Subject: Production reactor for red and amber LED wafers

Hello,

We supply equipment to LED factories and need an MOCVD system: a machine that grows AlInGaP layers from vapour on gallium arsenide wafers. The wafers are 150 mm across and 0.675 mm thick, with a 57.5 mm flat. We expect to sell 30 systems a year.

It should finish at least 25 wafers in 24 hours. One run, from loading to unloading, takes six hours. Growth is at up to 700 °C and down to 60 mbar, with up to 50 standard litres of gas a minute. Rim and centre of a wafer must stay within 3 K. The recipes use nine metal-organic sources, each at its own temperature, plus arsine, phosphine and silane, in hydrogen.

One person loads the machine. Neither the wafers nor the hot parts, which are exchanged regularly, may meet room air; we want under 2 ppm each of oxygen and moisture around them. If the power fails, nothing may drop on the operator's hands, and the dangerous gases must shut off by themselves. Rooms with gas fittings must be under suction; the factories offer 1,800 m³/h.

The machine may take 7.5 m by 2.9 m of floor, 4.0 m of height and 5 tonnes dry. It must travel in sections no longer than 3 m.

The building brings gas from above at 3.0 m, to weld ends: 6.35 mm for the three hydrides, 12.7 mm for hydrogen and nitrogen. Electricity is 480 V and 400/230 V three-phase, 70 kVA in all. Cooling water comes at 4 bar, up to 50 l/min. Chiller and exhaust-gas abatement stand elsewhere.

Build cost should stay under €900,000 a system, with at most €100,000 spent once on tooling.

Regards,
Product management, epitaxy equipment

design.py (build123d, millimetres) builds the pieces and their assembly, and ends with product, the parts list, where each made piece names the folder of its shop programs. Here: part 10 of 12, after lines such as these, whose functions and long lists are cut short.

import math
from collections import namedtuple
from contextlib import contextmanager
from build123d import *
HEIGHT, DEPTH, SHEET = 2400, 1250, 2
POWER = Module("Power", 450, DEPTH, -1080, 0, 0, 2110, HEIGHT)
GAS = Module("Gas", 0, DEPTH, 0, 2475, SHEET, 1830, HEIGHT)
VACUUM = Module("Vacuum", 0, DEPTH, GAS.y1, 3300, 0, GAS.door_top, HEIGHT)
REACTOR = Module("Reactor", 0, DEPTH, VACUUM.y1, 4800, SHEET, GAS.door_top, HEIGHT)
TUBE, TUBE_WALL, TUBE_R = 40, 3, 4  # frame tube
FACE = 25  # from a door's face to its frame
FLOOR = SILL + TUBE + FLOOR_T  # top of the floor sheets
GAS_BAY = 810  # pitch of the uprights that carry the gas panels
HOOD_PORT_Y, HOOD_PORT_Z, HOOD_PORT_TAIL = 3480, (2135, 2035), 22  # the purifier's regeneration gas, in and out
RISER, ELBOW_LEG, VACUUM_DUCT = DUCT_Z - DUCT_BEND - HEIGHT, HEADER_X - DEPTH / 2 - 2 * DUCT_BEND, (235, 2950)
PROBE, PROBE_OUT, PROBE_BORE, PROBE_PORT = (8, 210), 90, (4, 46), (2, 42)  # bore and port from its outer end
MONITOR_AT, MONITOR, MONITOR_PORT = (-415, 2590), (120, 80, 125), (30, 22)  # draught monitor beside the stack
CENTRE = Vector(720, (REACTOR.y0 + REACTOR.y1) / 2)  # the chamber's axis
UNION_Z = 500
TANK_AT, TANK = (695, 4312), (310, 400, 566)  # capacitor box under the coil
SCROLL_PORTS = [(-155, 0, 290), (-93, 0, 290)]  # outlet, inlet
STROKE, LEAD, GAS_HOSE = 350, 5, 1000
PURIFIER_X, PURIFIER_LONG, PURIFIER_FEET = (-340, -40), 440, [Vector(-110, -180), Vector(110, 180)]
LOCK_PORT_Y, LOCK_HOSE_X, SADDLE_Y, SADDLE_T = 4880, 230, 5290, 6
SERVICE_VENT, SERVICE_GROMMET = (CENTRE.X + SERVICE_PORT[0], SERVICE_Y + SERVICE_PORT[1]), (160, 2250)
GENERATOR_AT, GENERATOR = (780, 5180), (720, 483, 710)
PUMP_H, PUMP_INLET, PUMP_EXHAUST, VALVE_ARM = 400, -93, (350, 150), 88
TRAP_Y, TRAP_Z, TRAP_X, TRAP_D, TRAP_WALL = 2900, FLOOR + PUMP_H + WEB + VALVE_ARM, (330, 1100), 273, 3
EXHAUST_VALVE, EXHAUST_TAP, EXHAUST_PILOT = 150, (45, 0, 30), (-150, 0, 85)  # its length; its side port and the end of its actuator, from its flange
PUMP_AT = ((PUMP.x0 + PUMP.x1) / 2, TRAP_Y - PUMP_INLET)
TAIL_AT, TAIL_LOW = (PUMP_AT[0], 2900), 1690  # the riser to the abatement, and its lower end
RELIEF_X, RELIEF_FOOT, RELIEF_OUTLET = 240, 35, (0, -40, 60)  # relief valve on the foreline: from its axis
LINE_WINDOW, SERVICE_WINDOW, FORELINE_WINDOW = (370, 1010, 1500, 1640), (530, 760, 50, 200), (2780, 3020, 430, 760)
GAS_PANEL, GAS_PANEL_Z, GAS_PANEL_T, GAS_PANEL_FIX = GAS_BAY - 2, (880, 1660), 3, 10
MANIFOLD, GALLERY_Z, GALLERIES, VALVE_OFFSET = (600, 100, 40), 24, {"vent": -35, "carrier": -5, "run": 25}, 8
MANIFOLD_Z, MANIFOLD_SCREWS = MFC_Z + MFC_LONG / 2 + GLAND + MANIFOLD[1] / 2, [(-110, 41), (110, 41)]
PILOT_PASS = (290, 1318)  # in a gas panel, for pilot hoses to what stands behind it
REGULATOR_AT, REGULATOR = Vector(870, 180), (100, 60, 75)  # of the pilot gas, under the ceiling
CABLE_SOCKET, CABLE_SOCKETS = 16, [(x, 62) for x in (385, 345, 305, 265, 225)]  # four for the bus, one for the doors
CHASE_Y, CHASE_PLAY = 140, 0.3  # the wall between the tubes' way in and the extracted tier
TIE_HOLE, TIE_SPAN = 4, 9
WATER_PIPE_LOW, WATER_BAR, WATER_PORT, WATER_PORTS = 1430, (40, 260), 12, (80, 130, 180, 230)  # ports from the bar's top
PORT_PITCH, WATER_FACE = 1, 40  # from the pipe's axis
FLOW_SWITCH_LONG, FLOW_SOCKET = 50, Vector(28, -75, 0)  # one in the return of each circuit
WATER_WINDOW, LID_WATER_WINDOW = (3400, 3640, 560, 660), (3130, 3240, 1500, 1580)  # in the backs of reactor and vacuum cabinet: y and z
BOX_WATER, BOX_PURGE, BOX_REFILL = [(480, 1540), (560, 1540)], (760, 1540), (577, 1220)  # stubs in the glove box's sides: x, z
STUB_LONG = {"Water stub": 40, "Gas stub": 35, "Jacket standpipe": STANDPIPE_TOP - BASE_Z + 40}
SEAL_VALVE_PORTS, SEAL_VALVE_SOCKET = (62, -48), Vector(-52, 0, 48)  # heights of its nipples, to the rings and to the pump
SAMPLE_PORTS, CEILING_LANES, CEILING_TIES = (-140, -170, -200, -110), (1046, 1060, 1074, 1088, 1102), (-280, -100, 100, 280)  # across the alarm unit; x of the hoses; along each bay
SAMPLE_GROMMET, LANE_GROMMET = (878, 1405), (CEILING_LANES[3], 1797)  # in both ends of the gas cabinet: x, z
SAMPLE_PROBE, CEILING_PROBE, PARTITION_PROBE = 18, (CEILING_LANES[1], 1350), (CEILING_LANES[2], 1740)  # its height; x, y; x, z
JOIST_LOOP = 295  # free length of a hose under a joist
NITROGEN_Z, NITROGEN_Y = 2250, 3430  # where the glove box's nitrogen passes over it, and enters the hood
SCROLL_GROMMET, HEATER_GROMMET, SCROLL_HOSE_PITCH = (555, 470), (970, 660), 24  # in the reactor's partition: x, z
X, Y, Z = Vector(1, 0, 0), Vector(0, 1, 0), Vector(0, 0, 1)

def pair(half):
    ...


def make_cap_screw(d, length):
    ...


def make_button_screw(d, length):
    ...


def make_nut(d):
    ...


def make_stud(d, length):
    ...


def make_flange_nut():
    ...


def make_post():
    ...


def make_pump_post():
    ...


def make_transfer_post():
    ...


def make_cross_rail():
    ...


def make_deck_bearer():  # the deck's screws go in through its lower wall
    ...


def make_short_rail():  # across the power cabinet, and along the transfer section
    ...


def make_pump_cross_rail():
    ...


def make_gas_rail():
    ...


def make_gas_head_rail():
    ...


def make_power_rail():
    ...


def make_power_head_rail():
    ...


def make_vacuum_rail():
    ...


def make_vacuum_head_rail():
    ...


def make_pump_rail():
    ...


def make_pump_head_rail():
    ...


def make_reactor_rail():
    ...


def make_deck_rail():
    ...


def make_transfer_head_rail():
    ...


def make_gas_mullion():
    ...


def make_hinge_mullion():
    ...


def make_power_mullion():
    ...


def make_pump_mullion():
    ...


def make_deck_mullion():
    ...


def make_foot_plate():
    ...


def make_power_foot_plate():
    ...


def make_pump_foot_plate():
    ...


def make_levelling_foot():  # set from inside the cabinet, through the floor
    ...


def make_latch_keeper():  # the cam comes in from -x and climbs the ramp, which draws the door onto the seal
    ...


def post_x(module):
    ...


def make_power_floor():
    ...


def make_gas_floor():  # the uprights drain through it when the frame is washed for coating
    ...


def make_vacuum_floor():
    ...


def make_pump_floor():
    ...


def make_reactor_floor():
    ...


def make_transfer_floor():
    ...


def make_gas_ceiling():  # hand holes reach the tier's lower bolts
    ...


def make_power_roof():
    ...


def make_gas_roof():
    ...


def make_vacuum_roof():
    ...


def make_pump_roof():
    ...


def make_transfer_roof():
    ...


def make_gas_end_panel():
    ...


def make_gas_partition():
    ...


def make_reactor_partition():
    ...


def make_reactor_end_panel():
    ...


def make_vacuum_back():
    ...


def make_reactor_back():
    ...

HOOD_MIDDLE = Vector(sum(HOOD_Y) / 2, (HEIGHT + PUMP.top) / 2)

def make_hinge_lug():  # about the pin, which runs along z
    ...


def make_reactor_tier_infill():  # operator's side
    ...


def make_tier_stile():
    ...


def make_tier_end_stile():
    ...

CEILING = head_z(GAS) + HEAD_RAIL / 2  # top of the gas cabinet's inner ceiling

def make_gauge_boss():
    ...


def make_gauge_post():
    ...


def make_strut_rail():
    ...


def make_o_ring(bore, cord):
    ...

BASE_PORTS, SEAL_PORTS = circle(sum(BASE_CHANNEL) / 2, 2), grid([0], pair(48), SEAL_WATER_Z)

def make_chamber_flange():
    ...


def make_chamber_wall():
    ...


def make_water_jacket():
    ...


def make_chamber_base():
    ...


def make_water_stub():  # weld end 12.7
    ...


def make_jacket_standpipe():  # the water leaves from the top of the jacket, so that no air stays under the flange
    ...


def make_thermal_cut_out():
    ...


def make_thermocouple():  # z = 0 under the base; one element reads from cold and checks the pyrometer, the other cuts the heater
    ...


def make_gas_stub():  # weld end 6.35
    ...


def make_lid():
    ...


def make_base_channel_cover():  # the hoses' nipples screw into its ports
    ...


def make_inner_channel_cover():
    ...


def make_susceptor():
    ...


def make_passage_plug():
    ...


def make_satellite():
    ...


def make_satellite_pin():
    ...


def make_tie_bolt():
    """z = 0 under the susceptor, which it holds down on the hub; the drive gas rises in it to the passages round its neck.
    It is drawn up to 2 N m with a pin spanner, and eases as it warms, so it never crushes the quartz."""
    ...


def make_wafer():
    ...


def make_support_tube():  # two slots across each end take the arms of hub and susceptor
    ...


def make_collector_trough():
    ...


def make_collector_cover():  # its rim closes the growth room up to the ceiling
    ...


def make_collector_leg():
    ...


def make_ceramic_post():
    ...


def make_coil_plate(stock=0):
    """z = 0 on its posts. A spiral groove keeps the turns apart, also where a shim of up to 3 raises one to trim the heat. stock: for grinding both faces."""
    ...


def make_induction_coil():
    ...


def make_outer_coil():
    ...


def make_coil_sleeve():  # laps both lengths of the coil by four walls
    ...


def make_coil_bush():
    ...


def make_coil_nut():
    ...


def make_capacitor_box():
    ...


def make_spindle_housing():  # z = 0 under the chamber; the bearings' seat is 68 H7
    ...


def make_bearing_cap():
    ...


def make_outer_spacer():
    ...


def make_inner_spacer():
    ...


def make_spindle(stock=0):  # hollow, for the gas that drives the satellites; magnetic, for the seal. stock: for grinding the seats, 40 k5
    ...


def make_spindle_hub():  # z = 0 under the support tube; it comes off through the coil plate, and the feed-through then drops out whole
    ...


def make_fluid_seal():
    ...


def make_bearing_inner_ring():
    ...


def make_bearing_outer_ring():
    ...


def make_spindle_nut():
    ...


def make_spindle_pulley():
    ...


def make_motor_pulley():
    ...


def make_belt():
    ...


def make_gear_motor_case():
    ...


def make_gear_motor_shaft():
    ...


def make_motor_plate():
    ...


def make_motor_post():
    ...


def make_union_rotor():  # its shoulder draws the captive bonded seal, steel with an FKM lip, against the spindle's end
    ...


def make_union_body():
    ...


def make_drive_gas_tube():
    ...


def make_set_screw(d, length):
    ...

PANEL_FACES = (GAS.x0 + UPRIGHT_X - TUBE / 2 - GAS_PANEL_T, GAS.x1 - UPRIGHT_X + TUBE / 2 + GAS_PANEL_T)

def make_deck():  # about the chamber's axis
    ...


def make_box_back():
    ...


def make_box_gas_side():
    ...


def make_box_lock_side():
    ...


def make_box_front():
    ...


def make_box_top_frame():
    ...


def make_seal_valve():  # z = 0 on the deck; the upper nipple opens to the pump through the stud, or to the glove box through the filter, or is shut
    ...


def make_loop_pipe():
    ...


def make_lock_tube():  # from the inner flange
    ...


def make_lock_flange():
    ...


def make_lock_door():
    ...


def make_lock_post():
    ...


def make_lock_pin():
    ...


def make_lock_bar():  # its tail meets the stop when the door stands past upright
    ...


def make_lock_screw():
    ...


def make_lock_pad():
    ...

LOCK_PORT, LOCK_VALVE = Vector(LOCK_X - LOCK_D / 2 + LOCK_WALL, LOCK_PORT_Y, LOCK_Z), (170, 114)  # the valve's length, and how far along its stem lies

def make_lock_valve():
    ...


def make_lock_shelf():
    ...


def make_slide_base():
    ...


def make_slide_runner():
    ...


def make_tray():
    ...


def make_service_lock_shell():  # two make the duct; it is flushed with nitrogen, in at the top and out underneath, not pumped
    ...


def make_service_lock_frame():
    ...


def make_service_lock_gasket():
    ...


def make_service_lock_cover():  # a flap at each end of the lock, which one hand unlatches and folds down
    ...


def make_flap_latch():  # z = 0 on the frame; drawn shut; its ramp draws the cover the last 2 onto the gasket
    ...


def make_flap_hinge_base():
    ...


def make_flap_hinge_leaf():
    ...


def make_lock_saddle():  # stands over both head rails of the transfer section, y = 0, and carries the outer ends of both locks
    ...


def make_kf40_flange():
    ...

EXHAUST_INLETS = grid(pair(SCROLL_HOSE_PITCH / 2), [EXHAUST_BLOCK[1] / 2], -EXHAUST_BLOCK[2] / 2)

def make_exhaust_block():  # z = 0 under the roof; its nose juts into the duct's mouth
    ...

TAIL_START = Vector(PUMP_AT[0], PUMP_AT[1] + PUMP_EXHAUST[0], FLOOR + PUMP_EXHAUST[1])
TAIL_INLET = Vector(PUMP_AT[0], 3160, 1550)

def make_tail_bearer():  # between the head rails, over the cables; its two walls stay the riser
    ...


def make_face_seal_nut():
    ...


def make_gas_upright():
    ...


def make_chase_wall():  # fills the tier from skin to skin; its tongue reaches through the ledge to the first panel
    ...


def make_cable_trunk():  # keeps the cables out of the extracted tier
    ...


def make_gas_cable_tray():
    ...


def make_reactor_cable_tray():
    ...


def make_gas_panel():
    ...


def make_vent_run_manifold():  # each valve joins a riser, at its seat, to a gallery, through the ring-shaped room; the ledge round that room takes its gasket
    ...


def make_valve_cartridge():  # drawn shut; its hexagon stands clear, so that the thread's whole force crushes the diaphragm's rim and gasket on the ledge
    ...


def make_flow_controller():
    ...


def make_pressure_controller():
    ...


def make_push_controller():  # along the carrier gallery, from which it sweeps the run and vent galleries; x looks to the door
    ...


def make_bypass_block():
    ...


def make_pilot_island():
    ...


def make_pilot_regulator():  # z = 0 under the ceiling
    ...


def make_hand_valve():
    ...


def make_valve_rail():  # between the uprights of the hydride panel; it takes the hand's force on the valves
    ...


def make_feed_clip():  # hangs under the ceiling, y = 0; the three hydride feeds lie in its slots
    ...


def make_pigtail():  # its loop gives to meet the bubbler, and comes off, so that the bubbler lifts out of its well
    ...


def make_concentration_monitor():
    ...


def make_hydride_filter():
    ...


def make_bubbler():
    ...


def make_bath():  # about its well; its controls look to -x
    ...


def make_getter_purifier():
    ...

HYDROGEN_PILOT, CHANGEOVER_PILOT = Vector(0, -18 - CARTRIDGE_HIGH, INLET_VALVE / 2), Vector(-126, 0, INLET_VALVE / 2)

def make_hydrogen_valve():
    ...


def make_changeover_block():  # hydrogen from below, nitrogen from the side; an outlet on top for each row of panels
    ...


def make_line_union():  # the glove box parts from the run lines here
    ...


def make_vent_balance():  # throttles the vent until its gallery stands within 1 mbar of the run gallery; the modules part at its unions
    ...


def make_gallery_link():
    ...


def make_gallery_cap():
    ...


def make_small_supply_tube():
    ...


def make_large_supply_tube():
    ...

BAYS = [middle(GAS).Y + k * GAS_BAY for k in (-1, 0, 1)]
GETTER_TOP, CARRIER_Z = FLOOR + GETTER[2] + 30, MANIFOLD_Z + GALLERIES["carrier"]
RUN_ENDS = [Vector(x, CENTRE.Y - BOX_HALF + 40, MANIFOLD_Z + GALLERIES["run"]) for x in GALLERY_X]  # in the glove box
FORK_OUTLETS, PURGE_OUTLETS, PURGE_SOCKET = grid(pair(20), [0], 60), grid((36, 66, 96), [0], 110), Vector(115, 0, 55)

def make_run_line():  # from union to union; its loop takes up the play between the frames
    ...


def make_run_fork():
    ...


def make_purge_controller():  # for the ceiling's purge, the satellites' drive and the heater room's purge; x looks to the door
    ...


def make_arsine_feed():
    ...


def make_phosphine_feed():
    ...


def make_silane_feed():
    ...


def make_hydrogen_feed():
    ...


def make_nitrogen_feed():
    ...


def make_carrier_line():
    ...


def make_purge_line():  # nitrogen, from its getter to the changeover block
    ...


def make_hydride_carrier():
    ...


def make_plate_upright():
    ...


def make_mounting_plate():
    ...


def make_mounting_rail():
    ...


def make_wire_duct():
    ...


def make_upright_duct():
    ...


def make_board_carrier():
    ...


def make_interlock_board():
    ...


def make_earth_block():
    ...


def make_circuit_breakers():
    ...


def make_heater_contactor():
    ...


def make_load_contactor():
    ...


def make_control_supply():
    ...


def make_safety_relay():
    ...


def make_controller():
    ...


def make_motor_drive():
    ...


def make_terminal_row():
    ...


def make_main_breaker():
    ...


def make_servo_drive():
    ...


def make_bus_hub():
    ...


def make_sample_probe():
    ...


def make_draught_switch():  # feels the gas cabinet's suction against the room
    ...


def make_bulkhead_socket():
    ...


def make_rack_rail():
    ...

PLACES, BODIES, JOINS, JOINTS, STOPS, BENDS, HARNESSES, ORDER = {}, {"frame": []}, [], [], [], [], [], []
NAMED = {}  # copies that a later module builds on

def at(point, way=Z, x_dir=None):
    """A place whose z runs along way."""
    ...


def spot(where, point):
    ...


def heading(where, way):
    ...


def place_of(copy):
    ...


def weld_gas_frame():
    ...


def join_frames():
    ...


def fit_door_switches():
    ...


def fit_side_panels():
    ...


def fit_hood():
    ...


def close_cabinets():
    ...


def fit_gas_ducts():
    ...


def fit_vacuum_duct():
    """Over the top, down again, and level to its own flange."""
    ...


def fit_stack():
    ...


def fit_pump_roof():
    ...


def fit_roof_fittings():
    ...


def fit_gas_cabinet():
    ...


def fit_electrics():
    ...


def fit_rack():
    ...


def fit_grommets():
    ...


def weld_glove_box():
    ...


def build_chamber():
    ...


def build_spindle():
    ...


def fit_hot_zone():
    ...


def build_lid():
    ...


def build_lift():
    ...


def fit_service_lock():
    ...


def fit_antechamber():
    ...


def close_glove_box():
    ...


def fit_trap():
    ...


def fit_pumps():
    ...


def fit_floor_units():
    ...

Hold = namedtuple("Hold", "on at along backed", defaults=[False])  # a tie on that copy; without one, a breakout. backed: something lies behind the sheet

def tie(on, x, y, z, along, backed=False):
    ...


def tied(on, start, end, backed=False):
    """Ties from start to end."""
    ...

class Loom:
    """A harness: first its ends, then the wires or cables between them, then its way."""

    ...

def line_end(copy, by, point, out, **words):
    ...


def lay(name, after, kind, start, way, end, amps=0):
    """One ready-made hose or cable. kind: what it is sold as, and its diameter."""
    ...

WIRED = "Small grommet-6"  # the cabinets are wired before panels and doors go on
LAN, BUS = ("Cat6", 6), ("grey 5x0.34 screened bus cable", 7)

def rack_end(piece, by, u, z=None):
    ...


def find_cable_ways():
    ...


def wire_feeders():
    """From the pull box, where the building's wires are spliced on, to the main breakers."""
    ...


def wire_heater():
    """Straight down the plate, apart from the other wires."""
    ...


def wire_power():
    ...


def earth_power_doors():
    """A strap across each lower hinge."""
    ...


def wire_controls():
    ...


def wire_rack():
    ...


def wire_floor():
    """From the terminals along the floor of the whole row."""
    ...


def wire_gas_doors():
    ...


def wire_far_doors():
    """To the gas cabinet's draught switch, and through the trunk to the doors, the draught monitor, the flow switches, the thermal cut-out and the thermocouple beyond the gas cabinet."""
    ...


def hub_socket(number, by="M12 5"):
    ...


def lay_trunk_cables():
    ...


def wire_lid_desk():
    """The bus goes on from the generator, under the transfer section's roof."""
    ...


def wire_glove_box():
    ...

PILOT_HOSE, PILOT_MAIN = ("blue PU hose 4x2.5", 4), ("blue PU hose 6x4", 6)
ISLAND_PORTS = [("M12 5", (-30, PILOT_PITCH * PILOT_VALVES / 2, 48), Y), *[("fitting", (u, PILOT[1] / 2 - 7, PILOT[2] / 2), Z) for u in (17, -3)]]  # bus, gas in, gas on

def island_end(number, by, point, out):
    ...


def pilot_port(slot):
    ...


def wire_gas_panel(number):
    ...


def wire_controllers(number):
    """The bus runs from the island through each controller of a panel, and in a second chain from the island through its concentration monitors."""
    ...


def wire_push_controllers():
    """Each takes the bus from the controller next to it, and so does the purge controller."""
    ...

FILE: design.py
def lay_supply_pilots():
    """Through the first panel to the hydrogen valve and the changeover block."""
    loom, where = Loom("Supply pilots", WIRED), NAMED["gas panels"][2][0]
    loom.end("island", island_end(2, "fitting", pilot_port(18.5), Z))
    for key, piece, point, out in (("hydrogen", "Hydrogen valve", HYDROGEN_PILOT, -Y), ("changeover", "Changeover block", CHANGEOVER_PILOT, -X)):
        loom.end(key, line_end(f"{piece}-1", "fitting", spot(PLACES[piece][0], point), out))
        loom.cables.append({"kind": PILOT_HOSE[0], "d": PILOT_HOSE[1], "from": "island", "to": key})
    (x, y, z), wall, turn_at = spot(where, PILOT_PASS), GAS.y0 + SHEET + 4, loom.starts["island"] - X * 80
    loom.lead("island", turn_at, (turn_at.X, y, z), (x + 90, y, z), (x + 90, wall, z), tie("Gas end panel-1", 620, wall, z, X), Hold(None, Vector(650, wall, z), X),
              [[(740, wall, z), loom.starts["changeover"] - X * 80, "changeover"], [(800, wall, z), loom.starts["hydrogen"] - Y * 90, "hydrogen"]])


def lay_exhaust_pilots():
    """From the hydride panel under the trap to one exhaust valve, and on to the other."""
    start, x, wall = island_end(3, "fitting", pilot_port(18), Z), LINE_WINDOW[1] - 15, GAS.y1 + 2
    (_, y, z), (first, second) = start["at"], (spot(where, EXHAUST_PILOT) for where in PLACES["Exhaust valve"])
    lay("Exhaust pilot", WIRED, PILOT_HOSE, start,
        [(x, y, z), (x, GAS.y1 - 4, z), tie("Gas partition-1", x, GAS.y1 - 4, 1440, Z), (x, GAS.y1 - 30, 1540), (x, wall + 30, 1540),
         *tied("Gas partition-1", (x, wall, 1400), (x, wall, 420)), (x, wall, 310), first - Z * 90], line_end("Exhaust valve-1", "fitting", first, -Z))
    lay("Exhaust pilot link", WIRED, PILOT_HOSE, line_end("Exhaust valve-1", "fitting", first + (-32, 0, 20), -X), [(first + second) / 2 - Z * 20],
        line_end("Exhaust valve-2", "fitting", second + (32, 0, 20), X))


def lay_gas_cabinet_lines():
    """Bus and pilot gas run along the upper edge of the bubbler panels, and under the ceiling to the hydride panel."""
    numbers, face = (2, 1, 0, 3), PANEL_FACES[0]  # the panels from the cabinet's near end on
    sockets = [[island_end(number, *port) for port in ISLAND_PORTS] for number in numbers]

    def over_manifold(number, x, end):
        socket = Vector(end["at"])
        return [tie(f"Vent run manifold-{number}", x, socket.Y, MANIFOLD_Z - 30, -Z), (x, socket.Y, MANIFOLD_Z - 80), socket + Vector(end["out"]) * 70]

    def along_edge(k, start, z, r, end):
        """From y = start to the island of the k-th panel."""
        (x, y, low), turn_off = end["at"], end["at"][1] - 130
        stations = sorted({start, turn_off, *[bay + u for bay in BAYS for u in pair(200) if start + 60 < bay + u < turn_off - 60]}) if start < turn_off - 60 else [turn_off]
        ties = [tie(f"Gas panel-{numbers[int((at_y - BAYS[0]) / GAS_BAY + 0.5)] + 1}", face - r, at_y, z, Y, end["by"] == "fitting") for at_y in stations]
        if k < 3:
            return [*ties, (face - 50, y, z + 10), (face - 70, y, MANIFOLD_Z), (x - 70, y, low) if end["by"] == "fitting" else (x, y, low + 110)]
        return [*ties, (face - r, y, z), (face - r, y, CEILING - 10), tie("Gas ceiling-1", 720, y, CEILING - SHEET - r, X), (x + 30, y, CEILING - 10),
                *over_manifold(4, PANEL_FACES[1] + MANIFOLD[2] + r, end)]

    for k, ((x, y), (bus, inlet, _)) in enumerate(zip(CABLE_SOCKETS, sockets)):
        z = GAS_PANEL_Z[1] - TIE_SPAN * (4 - k)
        over = POWER.door_top + 75 + 25 * k
        lay(f"Gas panel bus {k + 1}", WIRED, BUS, line_end(f"Bulkhead socket-{k + 1}", "M12 5", (x, y, CEILING + 14), Z),
            [(x, y, over), (600, y, over), (*hub_socket(k)["at"][:2], over)], hub_socket(k), 2)
        lay(f"Gas panel drop {k + 1}", WIRED, BUS, line_end(f"Bulkhead socket-{k + 1}", "M12 5", (x, y, CEILING - 24), -Z), [(x, y, z), *along_edge(k, 260, z, 3.5, bus)], bus, 2)
        z = GAS_PANEL_Z[1] - 5 * TIE_SPAN
        if k:
            source = sockets[k - 1][2]
            x, y, low = source["at"]
            way = [(x - 70, y, low), (face - 70, y, MANIFOLD_Z), (face - 50, y, z + 10), *along_edge(k, y + 130, z, 3, inlet)]
        else:
            source = line_end("Pilot regulator-1", "fitting", spot(PLACES["Pilot regulator"][0], (-REGULATOR[0] / 2, 0, -30)), -X)
            x, y, low = inlet["at"]
            way = [tie("Gas ceiling-1", 520, y, CEILING - SHEET - 3, -X), (face - 43, y, CEILING - 5), *over_manifold(3, face - MANIFOLD[2] - 3, inlet)]
        lay(f"Pilot gas {k + 1}", WIRED, PILOT_MAIN, source, way, inlet)
        wire_gas_panel(k)
        wire_controllers(k)
    start, valve, wall, x = island_end(0, "fitting", pilot_port(18), Z), Vector(PUMP_AT[0], TRAP_Y - 45, 720), GAS.y1 + 2, LINE_WINDOW[0] + 12
    _, y, z = start["at"]
    lay("Shut off pilot", WIRED, PILOT_HOSE, start, [(face - 100, y, z), (face - 100, y + 90, z), tie("Gas panel-1", face - 2, 2380, z, Y), (face - 2, GAS.y1 - 4, z),
        tie("Gas partition-1", x, GAS.y1 - 4, 1380, Z), (x, GAS.y1 - 30, 1540), (x, wall + 30, 1540), *tied("Gas partition-1", (x, wall, 1340), (x, wall, 1100)),
        (x, wall, 1000), tie("Gas partition-1", 260, wall, 1000, -X), (170, wall, 1000), (170, valve.Y - 55, valve.Z), valve - Y * 55], line_end("Shut off valve-1", "fitting", valve, -Y))


# ---------------------------------------------------------------- hoses for process gas, purge, vacuum and water
PURGE_LINE, GAS_LINE, LID_WATER, RELIEF_LINE, LOCK_LINE, TAIL_LINE = (("corrugated stainless hose", d) for d in (7, 10, 14, 14, 25, 30))
WATER_HOSE, LARGE_WATER_HOSE = (("EPDM water hose", d) for d in (14, 19))
SAMPLE_TUBE, NITROGEN_TUBE, DRAUGHT_TUBE, EXHAUST_TUBE = ("white FEP hose 6x4", 6), ("white PFA hose 6x4", 6), ("white PU hose 6x4", 6), ("grey PVC hose 14x10", 14)
NIPPLE_SEAT, TAIL_SEAT, SPANNER_SLANT = 2.2, 10, 25  # a water hose, and the pump's exhaust hose, bear this far from the middle of their ports


def stub_end(copy, side=1, aslant=False):
    """A hose's fitting on a weld stub; side -1 is the stub's foot. aslant: its flats are turned to a spanner from the glove box's front."""
    piece, where = copy.split("-")[0], place_of(copy)
    out = heading(where, Z * side)
    flats = {"row": list(X.rotate(Axis((0, 0, 0), out), -SPANNER_SLANT))} if aslant else {}
    return line_end(copy, "fitting", spot(where, (NIPPLE_SEAT * (piece == "Water stub"), 0, STUB_LONG[piece] * (side > 0))), out, **flats)


def lay_lid_hoses():
    upper, metal_organic, lower = NAMED["inlets"]
    starts = [line_end(NAMED["run end"], "fitting", RUN_ENDS[0] + X * NIPPLE_SEAT, Y)] + [line_end("Run fork-1", "fitting", spot(at(RUN_ENDS[1], Y), point), Y) for point in FORK_OUTLETS]
    back, supply, purge = (stub_end(copy, -1, copy.startswith("Gas")) for copy in NAMED["box stubs"])
    inner_out, inner_in, outer_in, outer_out, ceiling = (stub_end(copy, 1, k in (1, 4)) for k, copy in enumerate(NAMED["lid stubs"]))
    for name, kind, start, length, end in (("Metal-organic hose", GAS_LINE, starts[0], GAS_HOSE, metal_organic), ("Lower hydride hose", GAS_LINE, starts[1], GAS_HOSE, lower),
                                           ("Upper hydride hose", GAS_LINE, starts[2], GAS_HOSE, upper), ("Ceiling purge hose", GAS_LINE, purge, 1150, ceiling),
                                           ("Lid supply hose", LID_WATER, supply, 900, outer_in), ("Lid return hose", LID_WATER, back, 1100, inner_out)):
        lay(name, "@lid" if end is inner_out else "@lift", kind, start, [length, ((start["at"][0] + end["at"][0]) / 2, end["at"][1] - 200, RUN_ENDS[0].Z + 60)], end)
    cold, warm = map(stub_end, NAMED["injector stubs"])
    lay("Lid water link", "@lift", LID_WATER, outer_out, [(*outer_out["at"][:2], cold["at"][2])], cold)
    inner_in["after"] = "@lift"  # the yoke goes over the hose first
    lay("Injector water", "@lid", LID_WATER, warm, [Vector(warm["at"]) + (-10, -140, 0), Vector(inner_in["at"]) + (25, -140, 170), Vector(inner_in["at"]) + Z * 170], inner_in)


def lay_vacuum_and_purge():
    ring, (upper, lower) = stub_end(NAMED["ring stub"]), (spot(PLACES["Seal valve"][0], Z * z) for z in SEAL_VALVE_PORTS)
    (x, y, z), arch = ring["at"], upper + Z * 90
    lay("Ring vacuum in the box", "@lift", GAS_LINE, ring, [(x, y - 50, z), (x, y - 50, arch.Z), arch], line_end("Seal valve-1", "fitting", upper, Z, row=list(X.rotate(Axis.Z, -SPANNER_SLANT))))
    first, second = (line_end(f"Scroll pump-{k + 1}", "fitting", spot(where, SCROLL_PORTS[1]), Z) for k, where in enumerate(PLACES["Scroll pump"]))
    lay("Ring vacuum", WIRED, GAS_LINE, line_end("Seal valve-1", "fitting", lower, -Z), [lower - Z * 150, Vector(first["at"]) + Z * 150], first)
    valve, low = spot(PLACES["Lock valve"][0], Z * LOCK_VALVE[0]), FLOOR + 13
    lay("Lock vacuum", WIRED, LOCK_LINE, line_end("Lock valve-1", "fitting", valve, -X),
        [(LOCK_HOSE_X, valve.Y, valve.Z), (LOCK_HOSE_X, valve.Y, 550), (730, 4930, 550),
         (730, 4930, low), (730, 4620, low), tie("Reactor floor-1", 880, 4620, low, X), (1020, 4620, low), tie("Reactor floor-1", 1020, 4350, low, -Y),
         (1020, 4130, low), (1020, 4130, 470), (1020, second["at"][1], 470), (*second["at"][:2], 470)], second)
    lay("Pump exhaust", WIRED, TAIL_LINE, line_end("Process pump-1", "fitting", TAIL_START, Y), [(TAIL_AT[0], TAIL_START.Y + 170, end.Z) for end in (TAIL_START, TAIL_INLET)],
        line_end("Tail bend-1", "fitting", TAIL_INLET - Z * TAIL_SEAT, Y))
    trap, reactor = (spot(where, X * NIPPLE_SEAT + RELIEF_OUTLET) for where in PLACES["Relief valve"])
    for k, (name, outlet, way) in enumerate((("Relief line", trap, [(TAIL_AT[0] + 60, trap.Y, trap.Z)]),
                                             ("Reactor relief line", reactor, [reactor - X * 130, (130, 2965, 725), (-120, 2965, 725)]))):
        tail = stub_end(NAMED["relief stubs"][k])
        lay(name, WIRED, RELIEF_LINE, line_end(f"Relief valve-{k + 1}", "fitting", outlet, -X), [*way, Vector(tail["at"]) - Z * 300], tail)
    refill = spot(PLACES["Lock valve"][0], (-44, 0, LOCK_VALVE[1]))
    lay("Lock refill", WIRED, PURGE_LINE, stub_end(NAMED["refill stub"]), [(BOX_REFILL[0], refill.Y, BOX_REFILL[1])], line_end("Lock valve-1", "fitting", refill, -Z))
    purge, drive, heater = (line_end("Purge controller-1", "fitting", spot(PLACES["Purge controller"][0], point), Y) for point in PURGE_OUTLETS)
    wall, x = REACTOR.y0 - 3.5, drive["at"][0]
    lay("Ceiling purge", WIRED, PURGE_LINE, purge, [Vector(purge["at"]) + Y * 200, (BOX_PURGE[0], 2900, 1480)], stub_end(NAMED["box stubs"][2]))
    lay("Drive gas", WIRED, PURGE_LINE, drive, [(x + 30, wall, CARRIER_Z), *tied("Reactor partition-1", (x + 30, wall, 1300), (x + 30, wall, 900)), (x + 30, wall, 780), (CENTRE.X, 3150, 680), (CENTRE.X, 3150, UNION_Z)],
        line_end("Drive gas tube-1", "fitting", (CENTRE.X, REACTOR.y0 - 30, UNION_Z), -Y))
    (x, z), end = HEATER_GROMMET, stub_end(NAMED["heater stub"])
    lay("Heater purge", WIRED, PURGE_LINE, heater, [(x, wall, CARRIER_Z), *tied("Reactor partition-1", (x, wall, 1300), (x, wall, 950)), (x, wall, 870), (x, wall - 110, z + 110),
                                                    (x, wall - 110, z), (x, wall + 150, z), (*end["at"][:2], z - 20)], end)


def under_ceiling(x, end=GAS.y1):
    """Along the gas cabinet's ceiling as far as y = end, and under its joists."""
    z, way = CEILING - SHEET - 3, []
    for bay in BAYS:
        if BAYS[0] < bay - GAS_BAY / 2 < end:
            way += [JOIST_LOOP, *[(x, bay - GAS_BAY / 2 + y, z - TUBE - 20) for y in pair(35)]]
        way += [tie("Gas ceiling-1", x, bay + y, z, Y) for y in CEILING_TIES if 2 * CHASE_Y < bay + y < end]
    return way


def lay_sample_lines():
    """The gas alarm unit draws air from the extraction of the gas cabinet, from the vacuum and the pump cabinet, and from the glove box."""
    (x0, z0), wall, top = SAMPLE_GROMMET, GAS.y0 + SHEET + 3, CEILING - SHEET - 3
    level, beyond, rail_x = LANE_GROMMET[1], GAS.y1 + 3, post_x(VACUUM)[1] - TUBE / 2 - 3
    for k, (room, where, u, lane) in enumerate(zip(("Gas cabinet", "Vacuum cabinet", "Pump cabinet", "Glove box"), PLACES["Sample probe"], SAMPLE_PORTS, CEILING_LANES[1:])):
        x, y, z = x0 + pair(7)[k % 2], 70 - pair(14)[k % 2], z0 - pair(7)[k // 2]
        start, mouth, out = rack_end("Gas alarm unit", "fitting", u, z), spot(where, Z * SAMPLE_PROBE), heading(where, Z)
        through = [(lane, GAS.y1 - 60, level), (lane, GAS.y1 + 90, level)]
        last = ([(lane, mouth.Y - 130, top), (lane, mouth.Y - 130, top - 130), (lane, mouth.Y, top - 130)],
                [mouth + out * 60],
                [*through, (lane - 60, GAS.y1 + 90, mouth.Z), (lane - 160, beyond, mouth.Z), *tied("Gas partition-1", (860, beyond, mouth.Z), (260, beyond, mouth.Z)), (160, beyond, mouth.Z), (160, mouth.Y, mouth.Z)],
                [*through, (rail_x, 2700, level + 8), tie("Vacuum head rail-2", rail_x, 2850, level + 8, Y), (rail_x, 2930, level + 8), mouth + out * 120])[k]
        lay(f"{room} sample", WIRED, SAMPLE_TUBE, start,
            [(x, start["at"][1], z), (x, y, z), (lane, y, z + 100), (lane, wall, z + 200), tie("Gas end panel-1", lane, wall, z0 + 280, Z), (lane, wall, z0 + 350), (lane, 150, top),
             *under_ceiling(lane, min(mouth.Y - 200, GAS.y1)), *last], line_end(f"Sample probe-{k + 1}", "fitting", mouth, out))
    probe, monitor = spot(PLACES["Draught probe"][0], -Z * PROBE_OUT), spot(PLACES["Draught monitor"][0], Z * (MONITOR[2] + MONITOR_PORT[1]))
    lay("Draught hose", "@stack", DRAUGHT_TUBE, line_end("Draught probe-1", "fitting", probe, -X), [probe - X * 80, monitor + Z * 110], line_end("Draught monitor-1", "fitting", monitor, Z))


def lay_box_nitrogen():
    """From the pilot regulator through both partitions and over the glove box to its purifier."""
    start = line_end("Pilot regulator-1", "fitting", spot(PLACES["Pilot regulator"][0], (0, REGULATOR[1] / 2, -30)), Y)
    end = line_end("Box purifier-1", "fitting", spot(PLACES["Box purifier"][0], (40, -PURIFIER_LONG / 2, 220)), -Y)
    x, lane, low = CEILING_LANES[0], CEILING_LANES[2], LANE_GROMMET[1]
    high, roof_z, near, far = NITROGEN_Z, HEIGHT - SHEET - 3, GAS.y1 + 3, REACTOR.y0 + SHEET + 3
    lay("Box nitrogen", WIRED, NITROGEN_TUBE, start,
        [Vector(start["at"]) + Y * 90, (x, 420, CEILING - SHEET - 3), *under_ceiling(x)[1:], (lane, GAS.y1 - 60, low), (lane, GAS.y1 + 70, low), (x, GAS.y1 + 70, low + 100),
         *tied("Gas partition-1", (x, near, low + 220), (x, near, high)), (x, near, high + 60), *tied("Vacuum roof-1", (x, VACUUM.y0 + 200, roof_z), (x, VACUUM.y1 - 250, roof_z)),
         (x, VACUUM.y1 - 80, high), (x, far + 60, high), (x - 100, far + 60, high), *tied("Reactor partition-1", (820, far, high), (320, far, high)), (170, far, high),
         (90, NITROGEN_Y, high), (end["at"][0], NITROGEN_Y, high), (end["at"][0], NITROGEN_Y - 20, end["at"][2])], end)


def lay_service_flush():
    """From the box purifier to the service lock."""
    start = line_end("Box purifier-1", "fitting", spot(PLACES["Box purifier"][0], (40, PURIFIER_LONG / 2, 220)), Y)
    (x, z), corner, end, wall = SERVICE_GROMMET, Vector(start["at"]) + Y * 80, stub_end(NAMED["flush stub"]), REACTOR.y1 + 3
    lay("Service flush", WIRED, NITROGEN_TUBE, start,
        [corner, (corner.X, corner.Y, z), (90, corner.Y, z), (90, corner.Y + 120, z), *tied("Reactor back-1", (FACE + 3, 4320, z), (FACE + 3, 4520, z)), (x, 4680, z),
         (x, wall + 80, z), (x, wall + 80, z - 120), *tied("Reactor end panel-1", (x, wall, z - 270), (x, wall, 1650)), (x, wall, 1560), Vector(end["at"]) + Z * 390], end)


def lay_purifier_lines():
    """From the valves on the hood, where the building's lines end, to the box purifier."""
    for name, copy in zip(("Regeneration gas", "Regeneration waste"), NAMED["hood ports"]):
        start = spot(place_of(copy), -Z * HOOD_PORT_TAIL)
        end = Vector(PURIFIER_X[0] + 70, HOOD_MIDDLE.X - PURIFIER_LONG / 2, start.Z)
        lay(name, WIRED, NITROGEN_TUBE, line_end(copy, "fitting", start, X), [(end.X, start.Y, start.Z)], line_end("Box purifier-1", "fitting", end, -Y))


def lay_scroll_exhausts():
    """Both scroll pumps blow into the vacuum cabinet's extraction duct."""
    (x0, z), wall = SCROLL_GROMMET, REACTOR.y0 - EXHAUST_TUBE[1] / 2
    for k, (where, inlet) in enumerate(zip(PLACES["Scroll pump"], EXHAUST_INLETS[::-1])):
        outlet, low, high = spot(where, SCROLL_PORTS[0]), x0 + inlet.X, VACUUM_DUCT[0] + inlet.X
        end = spot(PLACES["Exhaust block"][0], inlet - Z * NIPPLE_SEAT)
        lay(f"Scroll exhaust {k + 1}", WIRED, EXHAUST_TUBE, line_end(f"Scroll pump-{k + 1}", "fitting", outlet, Z),
            [(outlet.X, outlet.Y, z), (low, outlet.Y, z), (low, wall - 110, z), (low, wall - 110, z + 200), tie("Reactor partition-1", low, wall, z + 430, Z), (low, wall, z + 530), (high, wall, 1300),
             *tied("Reactor partition-1", (high, wall, 1400), (high, wall, 2100)), (high, wall, 2170), end + Y * 110], line_end("Exhaust block-1", "fitting", end, Y))


def lay_water():
    """Four circuits: lid and injector; cold loop and process pump; fluid seal, chamber base and jacket; generator, capacitor box and coil."""
    supply = [line_end("Water manifold-1", "fitting", spot(PLACES["Water manifold"][0], (WATER_FACE, NIPPLE_SEAT, -drop)), X) for drop in WATER_PORTS]
    back = [line_end(f"Flow switch-{k + 1}", "fitting", spot(where, (FLOW_SWITCH_LONG, NIPPLE_SEAT, 0)), X) for k, where in enumerate(PLACES["Flow switch"])]

    def port_of(piece, point, out):
        return line_end(f"{piece}-1", "fitting", spot(PLACES[piece][0], point), out)

    def hose(name, kind, start, x, sheet_, y, sill, way, end):
        """From a manifold, up or down at x, and over the sill of a window."""
        z = sill + kind[1] / 2
        lay(name, WIRED, kind, start, [(x, *start["at"][1:]), (x, y, z), tie(sheet_, FACE - 1, y, z, X), *way], end)

    for name, start, y, stub in (("Lid supply", supply[0], 3160, 1), ("Lid return", back[0], 3210, 0)):
        x, z = BOX_WATER[stub]
        hose(name, WATER_HOSE, start, -120, "Vacuum back-1", y, LID_WATER_WINDOW[2], [(x, y, z)], stub_end(NAMED["box stubs"][stub]))
    wall, sill = REACTOR.y0 - 7, FORELINE_WINDOW[2]
    loop_in, loop_out = (port_of("Cold loop", (NIPPLE_SEAT, y, 0), X) for y in (0, 80))

    def to_cold_loop(y, z, end):
        return [(150, y, z), (150, wall, z), *tied("Reactor partition-1", (300, wall, z), (1000, wall, z)), (1150, wall, z), (1212, 3150, end["at"][2]), (1212, *end["at"][1:])]

    hose("Cold loop supply", WATER_HOSE, supply[1], -150, "Vacuum back-1", 3000, sill, to_cold_loop(3000, 390, loop_in), loop_in)
    pump_in, pump_out = (port_of("Process pump", (220, y, PUMP_H - 45), Z) for y in (-70, 70))
    lay("Pump supply", WIRED, WATER_HOSE, pump_in, [Vector(pump_in["at"]) + Z * 130, (-110, 3080, 540), (-70, 2980, sill + 7), tie("Vacuum back-1", FACE - 1, 2980, sill + 7, X), *to_cold_loop(2980, 420, loop_out)], loop_out)
    lay("Pump return", WIRED, WATER_HOSE, pump_out, [Vector(pump_out["at"]) + Z * 300, (-250, back[1]["at"][1], 1000), (-170, *back[1]["at"][1:])], back[1])
    far, near = map(stub_end, NAMED["jacket stubs"])
    sill, mullion = WATER_WINDOW[2], FACE + TUBE
    seal_in, seal_out = (port_of("Spindle housing", point - Z * NIPPLE_SEAT, way) for point, way in zip(SEAL_PORTS, (-Y, Y)))
    base_out, base_in = (port_of("Base channel cover", point + Y * NIPPLE_SEAT, -Z) for point in BASE_PORTS)
    hose("Seal supply", WATER_HOSE, supply[2], -130, "Reactor back-1", 3430, sill, [(200, 3430, 600), (560, 3600, 700), Vector(seal_in["at"]) - Y * 200], seal_in)
    base_in["after"] = "@feed-through"  # the feed-through gets the one hose on the bench, the chamber the other
    lay("Base supply", "Spindle housing-1", WATER_HOSE, seal_out, [(CENTRE.X, 4340, 700), (base_in["at"][0], 4340, 660), Vector(base_in["at"]) - Z * 100], base_in)
    lay("Jacket supply", "Thermal cut out-1", WATER_HOSE, base_out, [Vector(base_out["at"]) - Z * 110, (base_out["at"][0] - 20, 3850, 620), Vector(near["at"]) - Z * 100], near)
    hose("Jacket return", WATER_HOSE, back[2], -130, "Reactor back-1", 3610, sill, [(130, 3610, 580), tie("Deck mullion-1", mullion + 7, CENTRE.Y, 620, Y), (mullion + 7, 4790, 620),
         *tied("Reactor end panel-1", (400, REACTOR.y1 - 9, 620), (800, REACTOR.y1 - 9, 620)), (far["at"][0], 4790, 620), Vector(far["at"]) - Z * 110], far)
    inlet, outlet = port_of("Generator", (-GENERATOR[0] / 2, 80, 100), -X), port_of("Capacitor box", (-TANK[0] / 2, -100, 350), -X)
    hose("Generator supply", LARGE_WATER_HOSE, supply[3], -170, "Reactor back-1", 3490, sill,
         [(205, 3490, 560), (205, 3600, FLOOR + 10), *tied("Reactor floor-1", (205, 3900, FLOOR + 10), (205, 4630, FLOOR + 10)), (205, inlet["at"][1], FLOOR + 60)], inlet)
    hose("Coil return", LARGE_WATER_HOSE, back[3], -170, "Reactor back-1", 3550, sill, [(280, 3550, 520), (280, *outlet["at"][1:])], outlet)
    for name, kind, by, x, amps in (("Coil supply", LARGE_WATER_HOSE, "fitting", 570, 0), ("Generator lead", ("two-pole litz cable 2x35", 26), "lead", 640, 80)):
        start, end = Vector(x, GENERATOR_AT[1] - GENERATOR[1] / 2 + 18, 135), Vector(x, TANK_AT[1] + TANK[1] / 2, 135)
        lay(name, WIRED, kind, line_end("Generator-1", by, start, -Y), [(start + end) / 2 + Z * 20], line_end("Capacitor box-1", by, end, Y), amps)


def lay_harnesses():
    find_cable_ways()
    wire_feeders()
    wire_heater()
    wire_power()
    earth_power_doors()
    wire_controls()
    wire_rack()
    wire_floor()
    wire_gas_doors()
    wire_far_doors()
    lay_trunk_cables()
    wire_lid_desk()
    wire_glove_box()
    lay_gas_cabinet_lines()
    wire_push_controllers()
    lay_supply_pilots()
    lay_exhaust_pilots()
    lay_lid_hoses()
    lay_vacuum_and_purge()
    lay_sample_lines()
    lay_box_nitrogen()
    lay_service_flush()
    lay_purifier_lines()
    lay_scroll_exhausts()
    lay_water()


def build_machine():
    weld_gas_frame()
    fit_gas_cabinet()
    join_frames()
    fit_electrics()
    weld_glove_box()
    fit_service_lock()
    fit_antechamber()
    build_chamber()
    build_spindle()
    fit_hot_zone()
    build_lid()
    build_lift()
    close_glove_box()
    fit_trap()
    fit_pumps()
    fit_floor_units()
    fit_hood()
    fit_pump_roof()
    fit_door_switches()
    fit_grommets()
    fit_rack()
    fit_side_panels()
    fit_roof_fittings()
    close_cabinets()
    fit_gas_ducts()
    fit_vacuum_duct()
    fit_stack()
    lay_harnesses()


def flow(medium, bar, bore, *mouths):
    """Each mouth is a piece and a point on its first copy."""
    start, end = (list(spot(PLACES[piece][0], point)) for piece, point in mouths)
    return {"of": medium, "bar": bar, "in": start, "out": end, "bore": bore}


def copies(name, piece):
    return [where * piece for where in PLACES[name]]


build_machine()

if __name__ == "__main__":
    assembly = Compound(children=[
        *copies("Post", make_post()),  # Post
        *copies("Cross rail", make_cross_rail()),  # Cross rail
        *copies("Gas rail", make_gas_rail()),  # Gas rail
        *copies("Gas head rail", make_gas_head_rail()),  # Gas head rail
        *copies("Gas mullion", make_gas_mullion()),  # Gas mullion
        *copies("Hinge mullion", make_hinge_mullion()),  # Hinge mullion
        *copies("Foot plate", make_foot_plate()),  # Foot plate
        *copies("Gas floor", make_gas_floor()),  # Gas floor
        *copies("Gas upright", make_gas_upright()),  # Gas upright
        *copies("Valve rail", make_valve_rail()),  # Valve rail
        *copies("Gas ceiling", make_gas_ceiling()),  # Gas ceiling
        *copies("Cable trunk", make_cable_trunk()),  # Cable trunk
        *copies("Chase wall", make_chase_wall()),  # Chase wall
        *copies("Gas cable tray", make_gas_cable_tray()),  # Gas cable tray
        *copies("Gas roof", make_gas_roof()),  # Gas roof
        *copies("Gauge boss", make_gauge_boss()),  # Gauge boss
        *copies("Gas partition", make_gas_partition()),  # Gas partition
        *copies("Hinge lug", make_hinge_lug()),  # Hinge lug
        *copies("Latch keeper", make_latch_keeper()),  # Latch keeper
        *copies("Levelling foot", make_levelling_foot()),  # Levelling foot
        *copies("Silane feed", make_silane_feed()),  # Silane feed
        *copies("Phosphine feed", make_phosphine_feed()),  # Phosphine feed
        *copies("Arsine feed", make_arsine_feed()),  # Arsine feed
        *copies("Feed clip", make_feed_clip()),  # Feed clip
        *copies("Gas panel", make_gas_panel()),  # Gas panel
        *copies("Vent run manifold", make_vent_run_manifold()),  # Vent run manifold
        *copies("Button screw M6x12", make_button_screw(6, 12)),  # Button screw M6x12
        *copies("Face seal nut", make_face_seal_nut()),  # Face seal nut
        *copies("Valve cartridge", make_valve_cartridge()),  # Valve cartridge
        *copies("Flow controller", make_flow_controller()),  # Flow controller
        *copies("Pressure controller", make_pressure_controller()),  # Pressure controller
        *copies("Button screw M4x8", make_button_screw(4, 8)),  # Button screw M4x8
        *copies("Bypass block", make_bypass_block()),  # Bypass block
        *copies("Pilot island", make_pilot_island()),  # Pilot island
        *copies("Button screw M5x10", make_button_screw(5, 10)),  # Button screw M5x10
        *copies("Gallery link", make_gallery_link()),  # Gallery link
        *copies("Bath", make_bath()),  # Bath
        *copies("Bubbler", make_bubbler()),  # Bubbler
        *copies("Pigtail", make_pigtail()),  # Pigtail
        *copies("Concentration monitor", make_concentration_monitor()),  # Concentration monitor
        *copies("Gallery cap", make_gallery_cap()),  # Gallery cap
        *copies("Hand valve", make_hand_valve()),  # Hand valve
        *copies("Hydride filter", make_hydride_filter()),  # Hydride filter
        *copies("Push controller", make_push_controller()),  # Push controller
        *copies("Purge controller", make_purge_controller()),  # Purge controller
        *copies("Line union", make_line_union()),  # Line union
        *copies("Vent balance", make_vent_balance()),  # Vent balance
        *copies("Getter purifier", make_getter_purifier()),  # Getter purifier
        *copies("Hydrogen valve", make_hydrogen_valve()),  # Hydrogen valve
        *copies("Changeover block", make_changeover_block()),  # Changeover block
        *copies("Purge line", make_purge_line()),  # Purge line
        *copies("Hydride carrier", make_hydride_carrier()),  # Hydride carrier
        *copies("Carrier line", make_carrier_line()),  # Carrier line
        *copies("Hydrogen feed", make_hydrogen_feed()),  # Hydrogen feed
        *copies("Nitrogen feed", make_nitrogen_feed()),  # Nitrogen feed
        *copies("Small supply tube", make_small_supply_tube()),  # Small supply tube
        *copies("Large supply tube", make_large_supply_tube()),  # Large supply tube
        *copies("Bulkhead socket", make_bulkhead_socket()),  # Bulkhead socket
        *copies("Draught switch", make_draught_switch()),  # Draught switch
        *copies("Sample probe", make_sample_probe()),  # Sample probe
        *copies("Pilot regulator", make_pilot_regulator()),  # Pilot regulator
        *copies("Gas end panel", make_gas_end_panel()),  # Gas end panel
        *copies("Short rail", make_short_rail()),  # Short rail

        *copies("Power rail", make_power_rail()),  # Power rail
        *copies("Power head rail", make_power_head_rail()),  # Power head rail
        *copies("Power mullion", make_power_mullion()),  # Power mullion
        *copies("Power foot plate", make_power_foot_plate()),  # Power foot plate
        *copies("Power floor", make_power_floor()),  # Power floor
        *copies("Plate upright", make_plate_upright()),  # Plate upright
        *copies("Rack rail", make_rack_rail()),  # Rack rail
        *copies("Stud M5x50", make_stud(5, 50)),  # Stud M5x50
        *copies("Power roof", make_power_roof()),  # Power roof
        *copies("Strut rail", make_strut_rail()),  # Strut rail
        *copies("Cap screw M8x100", make_cap_screw(8, 100)),  # Cap screw M8x100
        *copies("Nut M8", make_nut(8)),  # Nut M8
        *copies("Vacuum rail", make_vacuum_rail()),  # Vacuum rail
        *copies("Vacuum head rail", make_vacuum_head_rail()),  # Vacuum head rail
        *copies("Vacuum floor", make_vacuum_floor()),  # Vacuum floor
        *copies("Vacuum roof", make_vacuum_roof()),  # Vacuum roof
        *copies("Gauge post", make_gauge_post()),  # Gauge post
        *copies("Exhaust block", make_exhaust_block()),  # Exhaust block
        *copies("Vacuum back", make_vacuum_back()),  # Vacuum back
        *copies("Reactor rail", make_reactor_rail()),  # Reactor rail
        *copies("Deck rail", make_deck_rail()),  # Deck rail
        *copies("Deck mullion", make_deck_mullion()),  # Deck mullion
        *copies("Reactor floor", make_reactor_floor()),  # Reactor floor
        *copies("Deck bearer", make_deck_bearer()),  # Deck bearer
        *copies("Reactor cable tray", make_reactor_cable_tray()),  # Reactor cable tray
        *copies("Reactor partition", make_reactor_partition()),  # Reactor partition
        *copies("Reactor end panel", make_reactor_end_panel()),  # Reactor end panel
        *copies("Reactor back", make_reactor_back()),  # Reactor back
        *copies("Transfer post", make_transfer_post()),  # Transfer post
        *copies("Transfer head rail", make_transfer_head_rail()),  # Transfer head rail
        *copies("Transfer floor", make_transfer_floor()),  # Transfer floor
        *copies("Transfer roof", make_transfer_roof()),  # Transfer roof
        *copies("Pump post", make_pump_post()),  # Pump post
        *copies("Pump cross rail", make_pump_cross_rail()),  # Pump cross rail
        *copies("Pump rail", make_pump_rail()),  # Pump rail
        *copies("Pump head rail", make_pump_head_rail()),  # Pump head rail
        *copies("Pump mullion", make_pump_mullion()),  # Pump mullion
        *copies("Pump foot plate", make_pump_foot_plate()),  # Pump foot plate
        *copies("Pump floor", make_pump_floor()),  # Pump floor
        *copies("Tail bearer", make_tail_bearer()),  # Tail bearer
        *copies("Pump roof", make_pump_roof()),  # Pump roof
        *copies("Mounting plate", make_mounting_plate()),  # Mounting plate
        *copies("Mounting rail", make_mounting_rail()),  # Mounting rail
        *copies("Wire duct", make_wire_duct()),  # Wire duct
        *copies("Upright duct", make_upright_duct()),  # Upright duct
        *copies("Terminal row", make_terminal_row()),  # Terminal row
        *copies("Controller", make_controller()),  # Controller
        *copies("Safety relay", make_safety_relay()),  # Safety relay
        *copies("Control supply", make_control_supply()),  # Control supply
        *copies("Board carrier", make_board_carrier()),  # Board carrier
        *copies("Load contactor", make_load_contactor()),  # Load contactor
        *copies("Heater contactor", make_heater_contactor()),  # Heater contactor
        *copies("Motor drive", make_motor_drive()),  # Motor drive
        *copies("Circuit breakers", make_circuit_breakers()),  # Circuit breakers
        *copies("Earth block", make_earth_block()),  # Earth block
        *copies("Interlock board", make_interlock_board()),  # Interlock board
        *copies("Main breaker", make_main_breaker()),  # Main breaker
        *copies("Servo drive", make_servo_drive()),  # Servo drive
        *copies("Bus hub", make_bus_hub()),  # Bus hub
        *copies("Flange nut", make_flange_nut()),  # Flange nut
        *copies("Reactor tier infill", make_reactor_tier_infill()),  # Reactor tier infill
        *copies("Tier end stile", make_tier_end_stile()),  # Tier end stile
        *copies("Tier stile", make_tier_stile()),  # Tier stile
        *copies("Cap screw M5x45", make_cap_screw(5, 45)),  # Cap screw M5x45
        *copies("Deck", make_deck()),  # Deck
        *copies("Gas stub", make_gas_stub()),  # Gas stub
        *copies("Box back", make_box_back()),  # Box back
        *copies("Box front", make_box_front()),  # Box front
        *copies("Box gas side", make_box_gas_side()),  # Box gas side
        *copies("Box lock side", make_box_lock_side()),  # Box lock side
        *copies("Box top frame", make_box_top_frame()),  # Box top frame
        *copies("Run line", make_run_line()),  # Run line
        *copies("Run fork", make_run_fork()),  # Run fork
        *copies("Water stub", make_water_stub()),  # Water stub
        *copies("Loop pipe", make_loop_pipe()),  # Loop pipe
        *copies("Seal valve", make_seal_valve()),  # Seal valve
        *copies("Service lock shell", make_service_lock_shell()),  # Service lock shell
        *copies("Lock saddle", make_lock_saddle()),  # Lock saddle
        *copies("Service lock frame", make_service_lock_frame()),  # Service lock frame
        *copies("Service lock gasket", make_service_lock_gasket()),  # Service lock gasket
        *copies("Service lock cover", make_service_lock_cover()),  # Service lock cover
        *copies("Flap hinge base", make_flap_hinge_base()),  # Flap hinge base
        *copies("Flap latch", make_flap_latch()),  # Flap latch
        *copies("Flap hinge leaf", make_flap_hinge_leaf()),  # Flap hinge leaf
        *copies("Lock valve", make_lock_valve()),  # Lock valve
        *copies("Lock tube", make_lock_tube()),  # Lock tube
        *copies("Lock flange", make_lock_flange()),  # Lock flange
        *copies("Lock shelf", make_lock_shelf()),  # Lock shelf
        *copies("Slide base", make_slide_base()),  # Slide base
        *copies("Slide runner", make_slide_runner()),  # Slide runner
        *copies("Tray", make_tray()),  # Tray
        *copies("O ring 328x5.3", make_o_ring(328, 5.3)),  # O ring 328x5.3
        *copies("Lock post", make_lock_post()),  # Lock post
        *copies("Lock bar", make_lock_bar()),  # Lock bar
        *copies("Lock screw", make_lock_screw()),  # Lock screw
        *copies("Lock pad", make_lock_pad()),  # Lock pad
        *copies("Lock door", make_lock_door()),  # Lock door
        *copies("Lock pin", make_lock_pin()),  # Lock pin
        *copies("Chamber base", make_chamber_base()),  # Chamber base
        *copies("Base channel cover", make_base_channel_cover()),  # Base channel cover
        *copies("Chamber wall", make_chamber_wall()),  # Chamber wall
        *copies("Water jacket", make_water_jacket()),  # Water jacket
        *copies("Chamber flange", make_chamber_flange()),  # Chamber flange
        *copies("Jacket standpipe", make_jacket_standpipe()),  # Jacket standpipe
        *copies("KF40 flange", make_kf40_flange()),  # KF40 flange
        *copies("Thermal cut out", make_thermal_cut_out()),  # Thermal cut out
        *copies("O ring 819x5.3", make_o_ring(819, 5.3)),  # O ring 819x5.3
        *copies("O ring 38x3.5", make_o_ring(38, 3.5)),  # O ring 38x3.5
        *copies("Cap screw M8x25", make_cap_screw(8, 25)),  # Cap screw M8x25
        *copies("Spindle housing", make_spindle_housing()),  # Spindle housing
        *copies("Fluid seal", make_fluid_seal()),  # Fluid seal
        *copies("O ring 82x3.5", make_o_ring(82, 3.5)),  # O ring 82x3.5
        *copies("Spindle", make_spindle()),  # Spindle
        *copies("Spindle hub", make_spindle_hub()),  # Spindle hub
        *copies("Bearing inner ring", make_bearing_inner_ring()),  # Bearing inner ring
        *copies("Bearing outer ring", make_bearing_outer_ring()),  # Bearing outer ring
        *copies("Inner spacer", make_inner_spacer()),  # Inner spacer
        *copies("Outer spacer", make_outer_spacer()),  # Outer spacer
        *copies("Spindle nut", make_spindle_nut()),  # Spindle nut
        *copies("Bearing cap", make_bearing_cap()),  # Bearing cap
        *copies("Cap screw M5x16", make_cap_screw(5, 16)),  # Cap screw M5x16
        *copies("Spindle pulley", make_spindle_pulley()),  # Spindle pulley
        *copies("Set screw M6x12", make_set_screw(6, 12)),  # Set screw M6x12
        *copies("Motor post", make_motor_post()),  # Motor post
        *copies("Belt", make_belt()),  # Belt
        *copies("Motor plate", make_motor_plate()),  # Motor plate
        *copies("Gear motor case", make_gear_motor_case()),  # Gear motor case
        *copies("Gear motor shaft", make_gear_motor_shaft()),  # Gear motor shaft
        *copies("Motor pulley", make_motor_pulley()),  # Motor pulley
        *copies("Union body", make_union_body()),  # Union body
        *copies("Union rotor", make_union_rotor()),  # Union rotor
        *copies("Drive gas tube", make_drive_gas_tube()),  # Drive gas tube
        *copies("Coil bush", make_coil_bush()),  # Coil bush
        *copies("O ring 11.3x3", make_o_ring(11.3, 3)),  # O ring 11.3x3
        *copies("Coil nut", make_coil_nut()),  # Coil nut
        *copies("Capacitor box", make_capacitor_box()),  # Capacitor box
        *copies("Ceramic post", make_ceramic_post()),  # Ceramic post
        *copies("Collector leg", make_collector_leg()),  # Collector leg
        *copies("Coil plate", make_coil_plate()),  # Coil plate
        *copies("Thermocouple", make_thermocouple()),  # Thermocouple
        *copies("Induction coil", make_induction_coil()),  # Induction coil
        *copies("Coil sleeve", make_coil_sleeve()),  # Coil sleeve
        *copies("Outer coil", make_outer_coil()),  # Outer coil
        *copies("Collector trough", make_collector_trough()),  # Collector trough
        *copies("Collector cover", make_collector_cover()),  # Collector cover
        *copies("Support tube", make_support_tube()),  # Support tube
        *copies("Susceptor", make_susceptor()),  # Susceptor
        *copies("Passage plug", make_passage_plug()),  # Passage plug
        *copies("Satellite pin", make_satellite_pin()),  # Satellite pin
        *copies("Tie bolt", make_tie_bolt()),  # Tie bolt
        *copies("Satellite", make_satellite()),  # Satellite
        *copies("Wafer", make_wafer()),  # Wafer
        *copies("O ring 765x5.3", make_o_ring(765, 5.3)),  # O ring 765x5.3
        *copies("O ring 801x5.3", make_o_ring(801, 5.3)),  # O ring 801x5.3
        *copies("Lid", make_lid()),  # Lid
        *copies("Inner channel cover", make_inner_channel_cover()),  # Inner channel cover
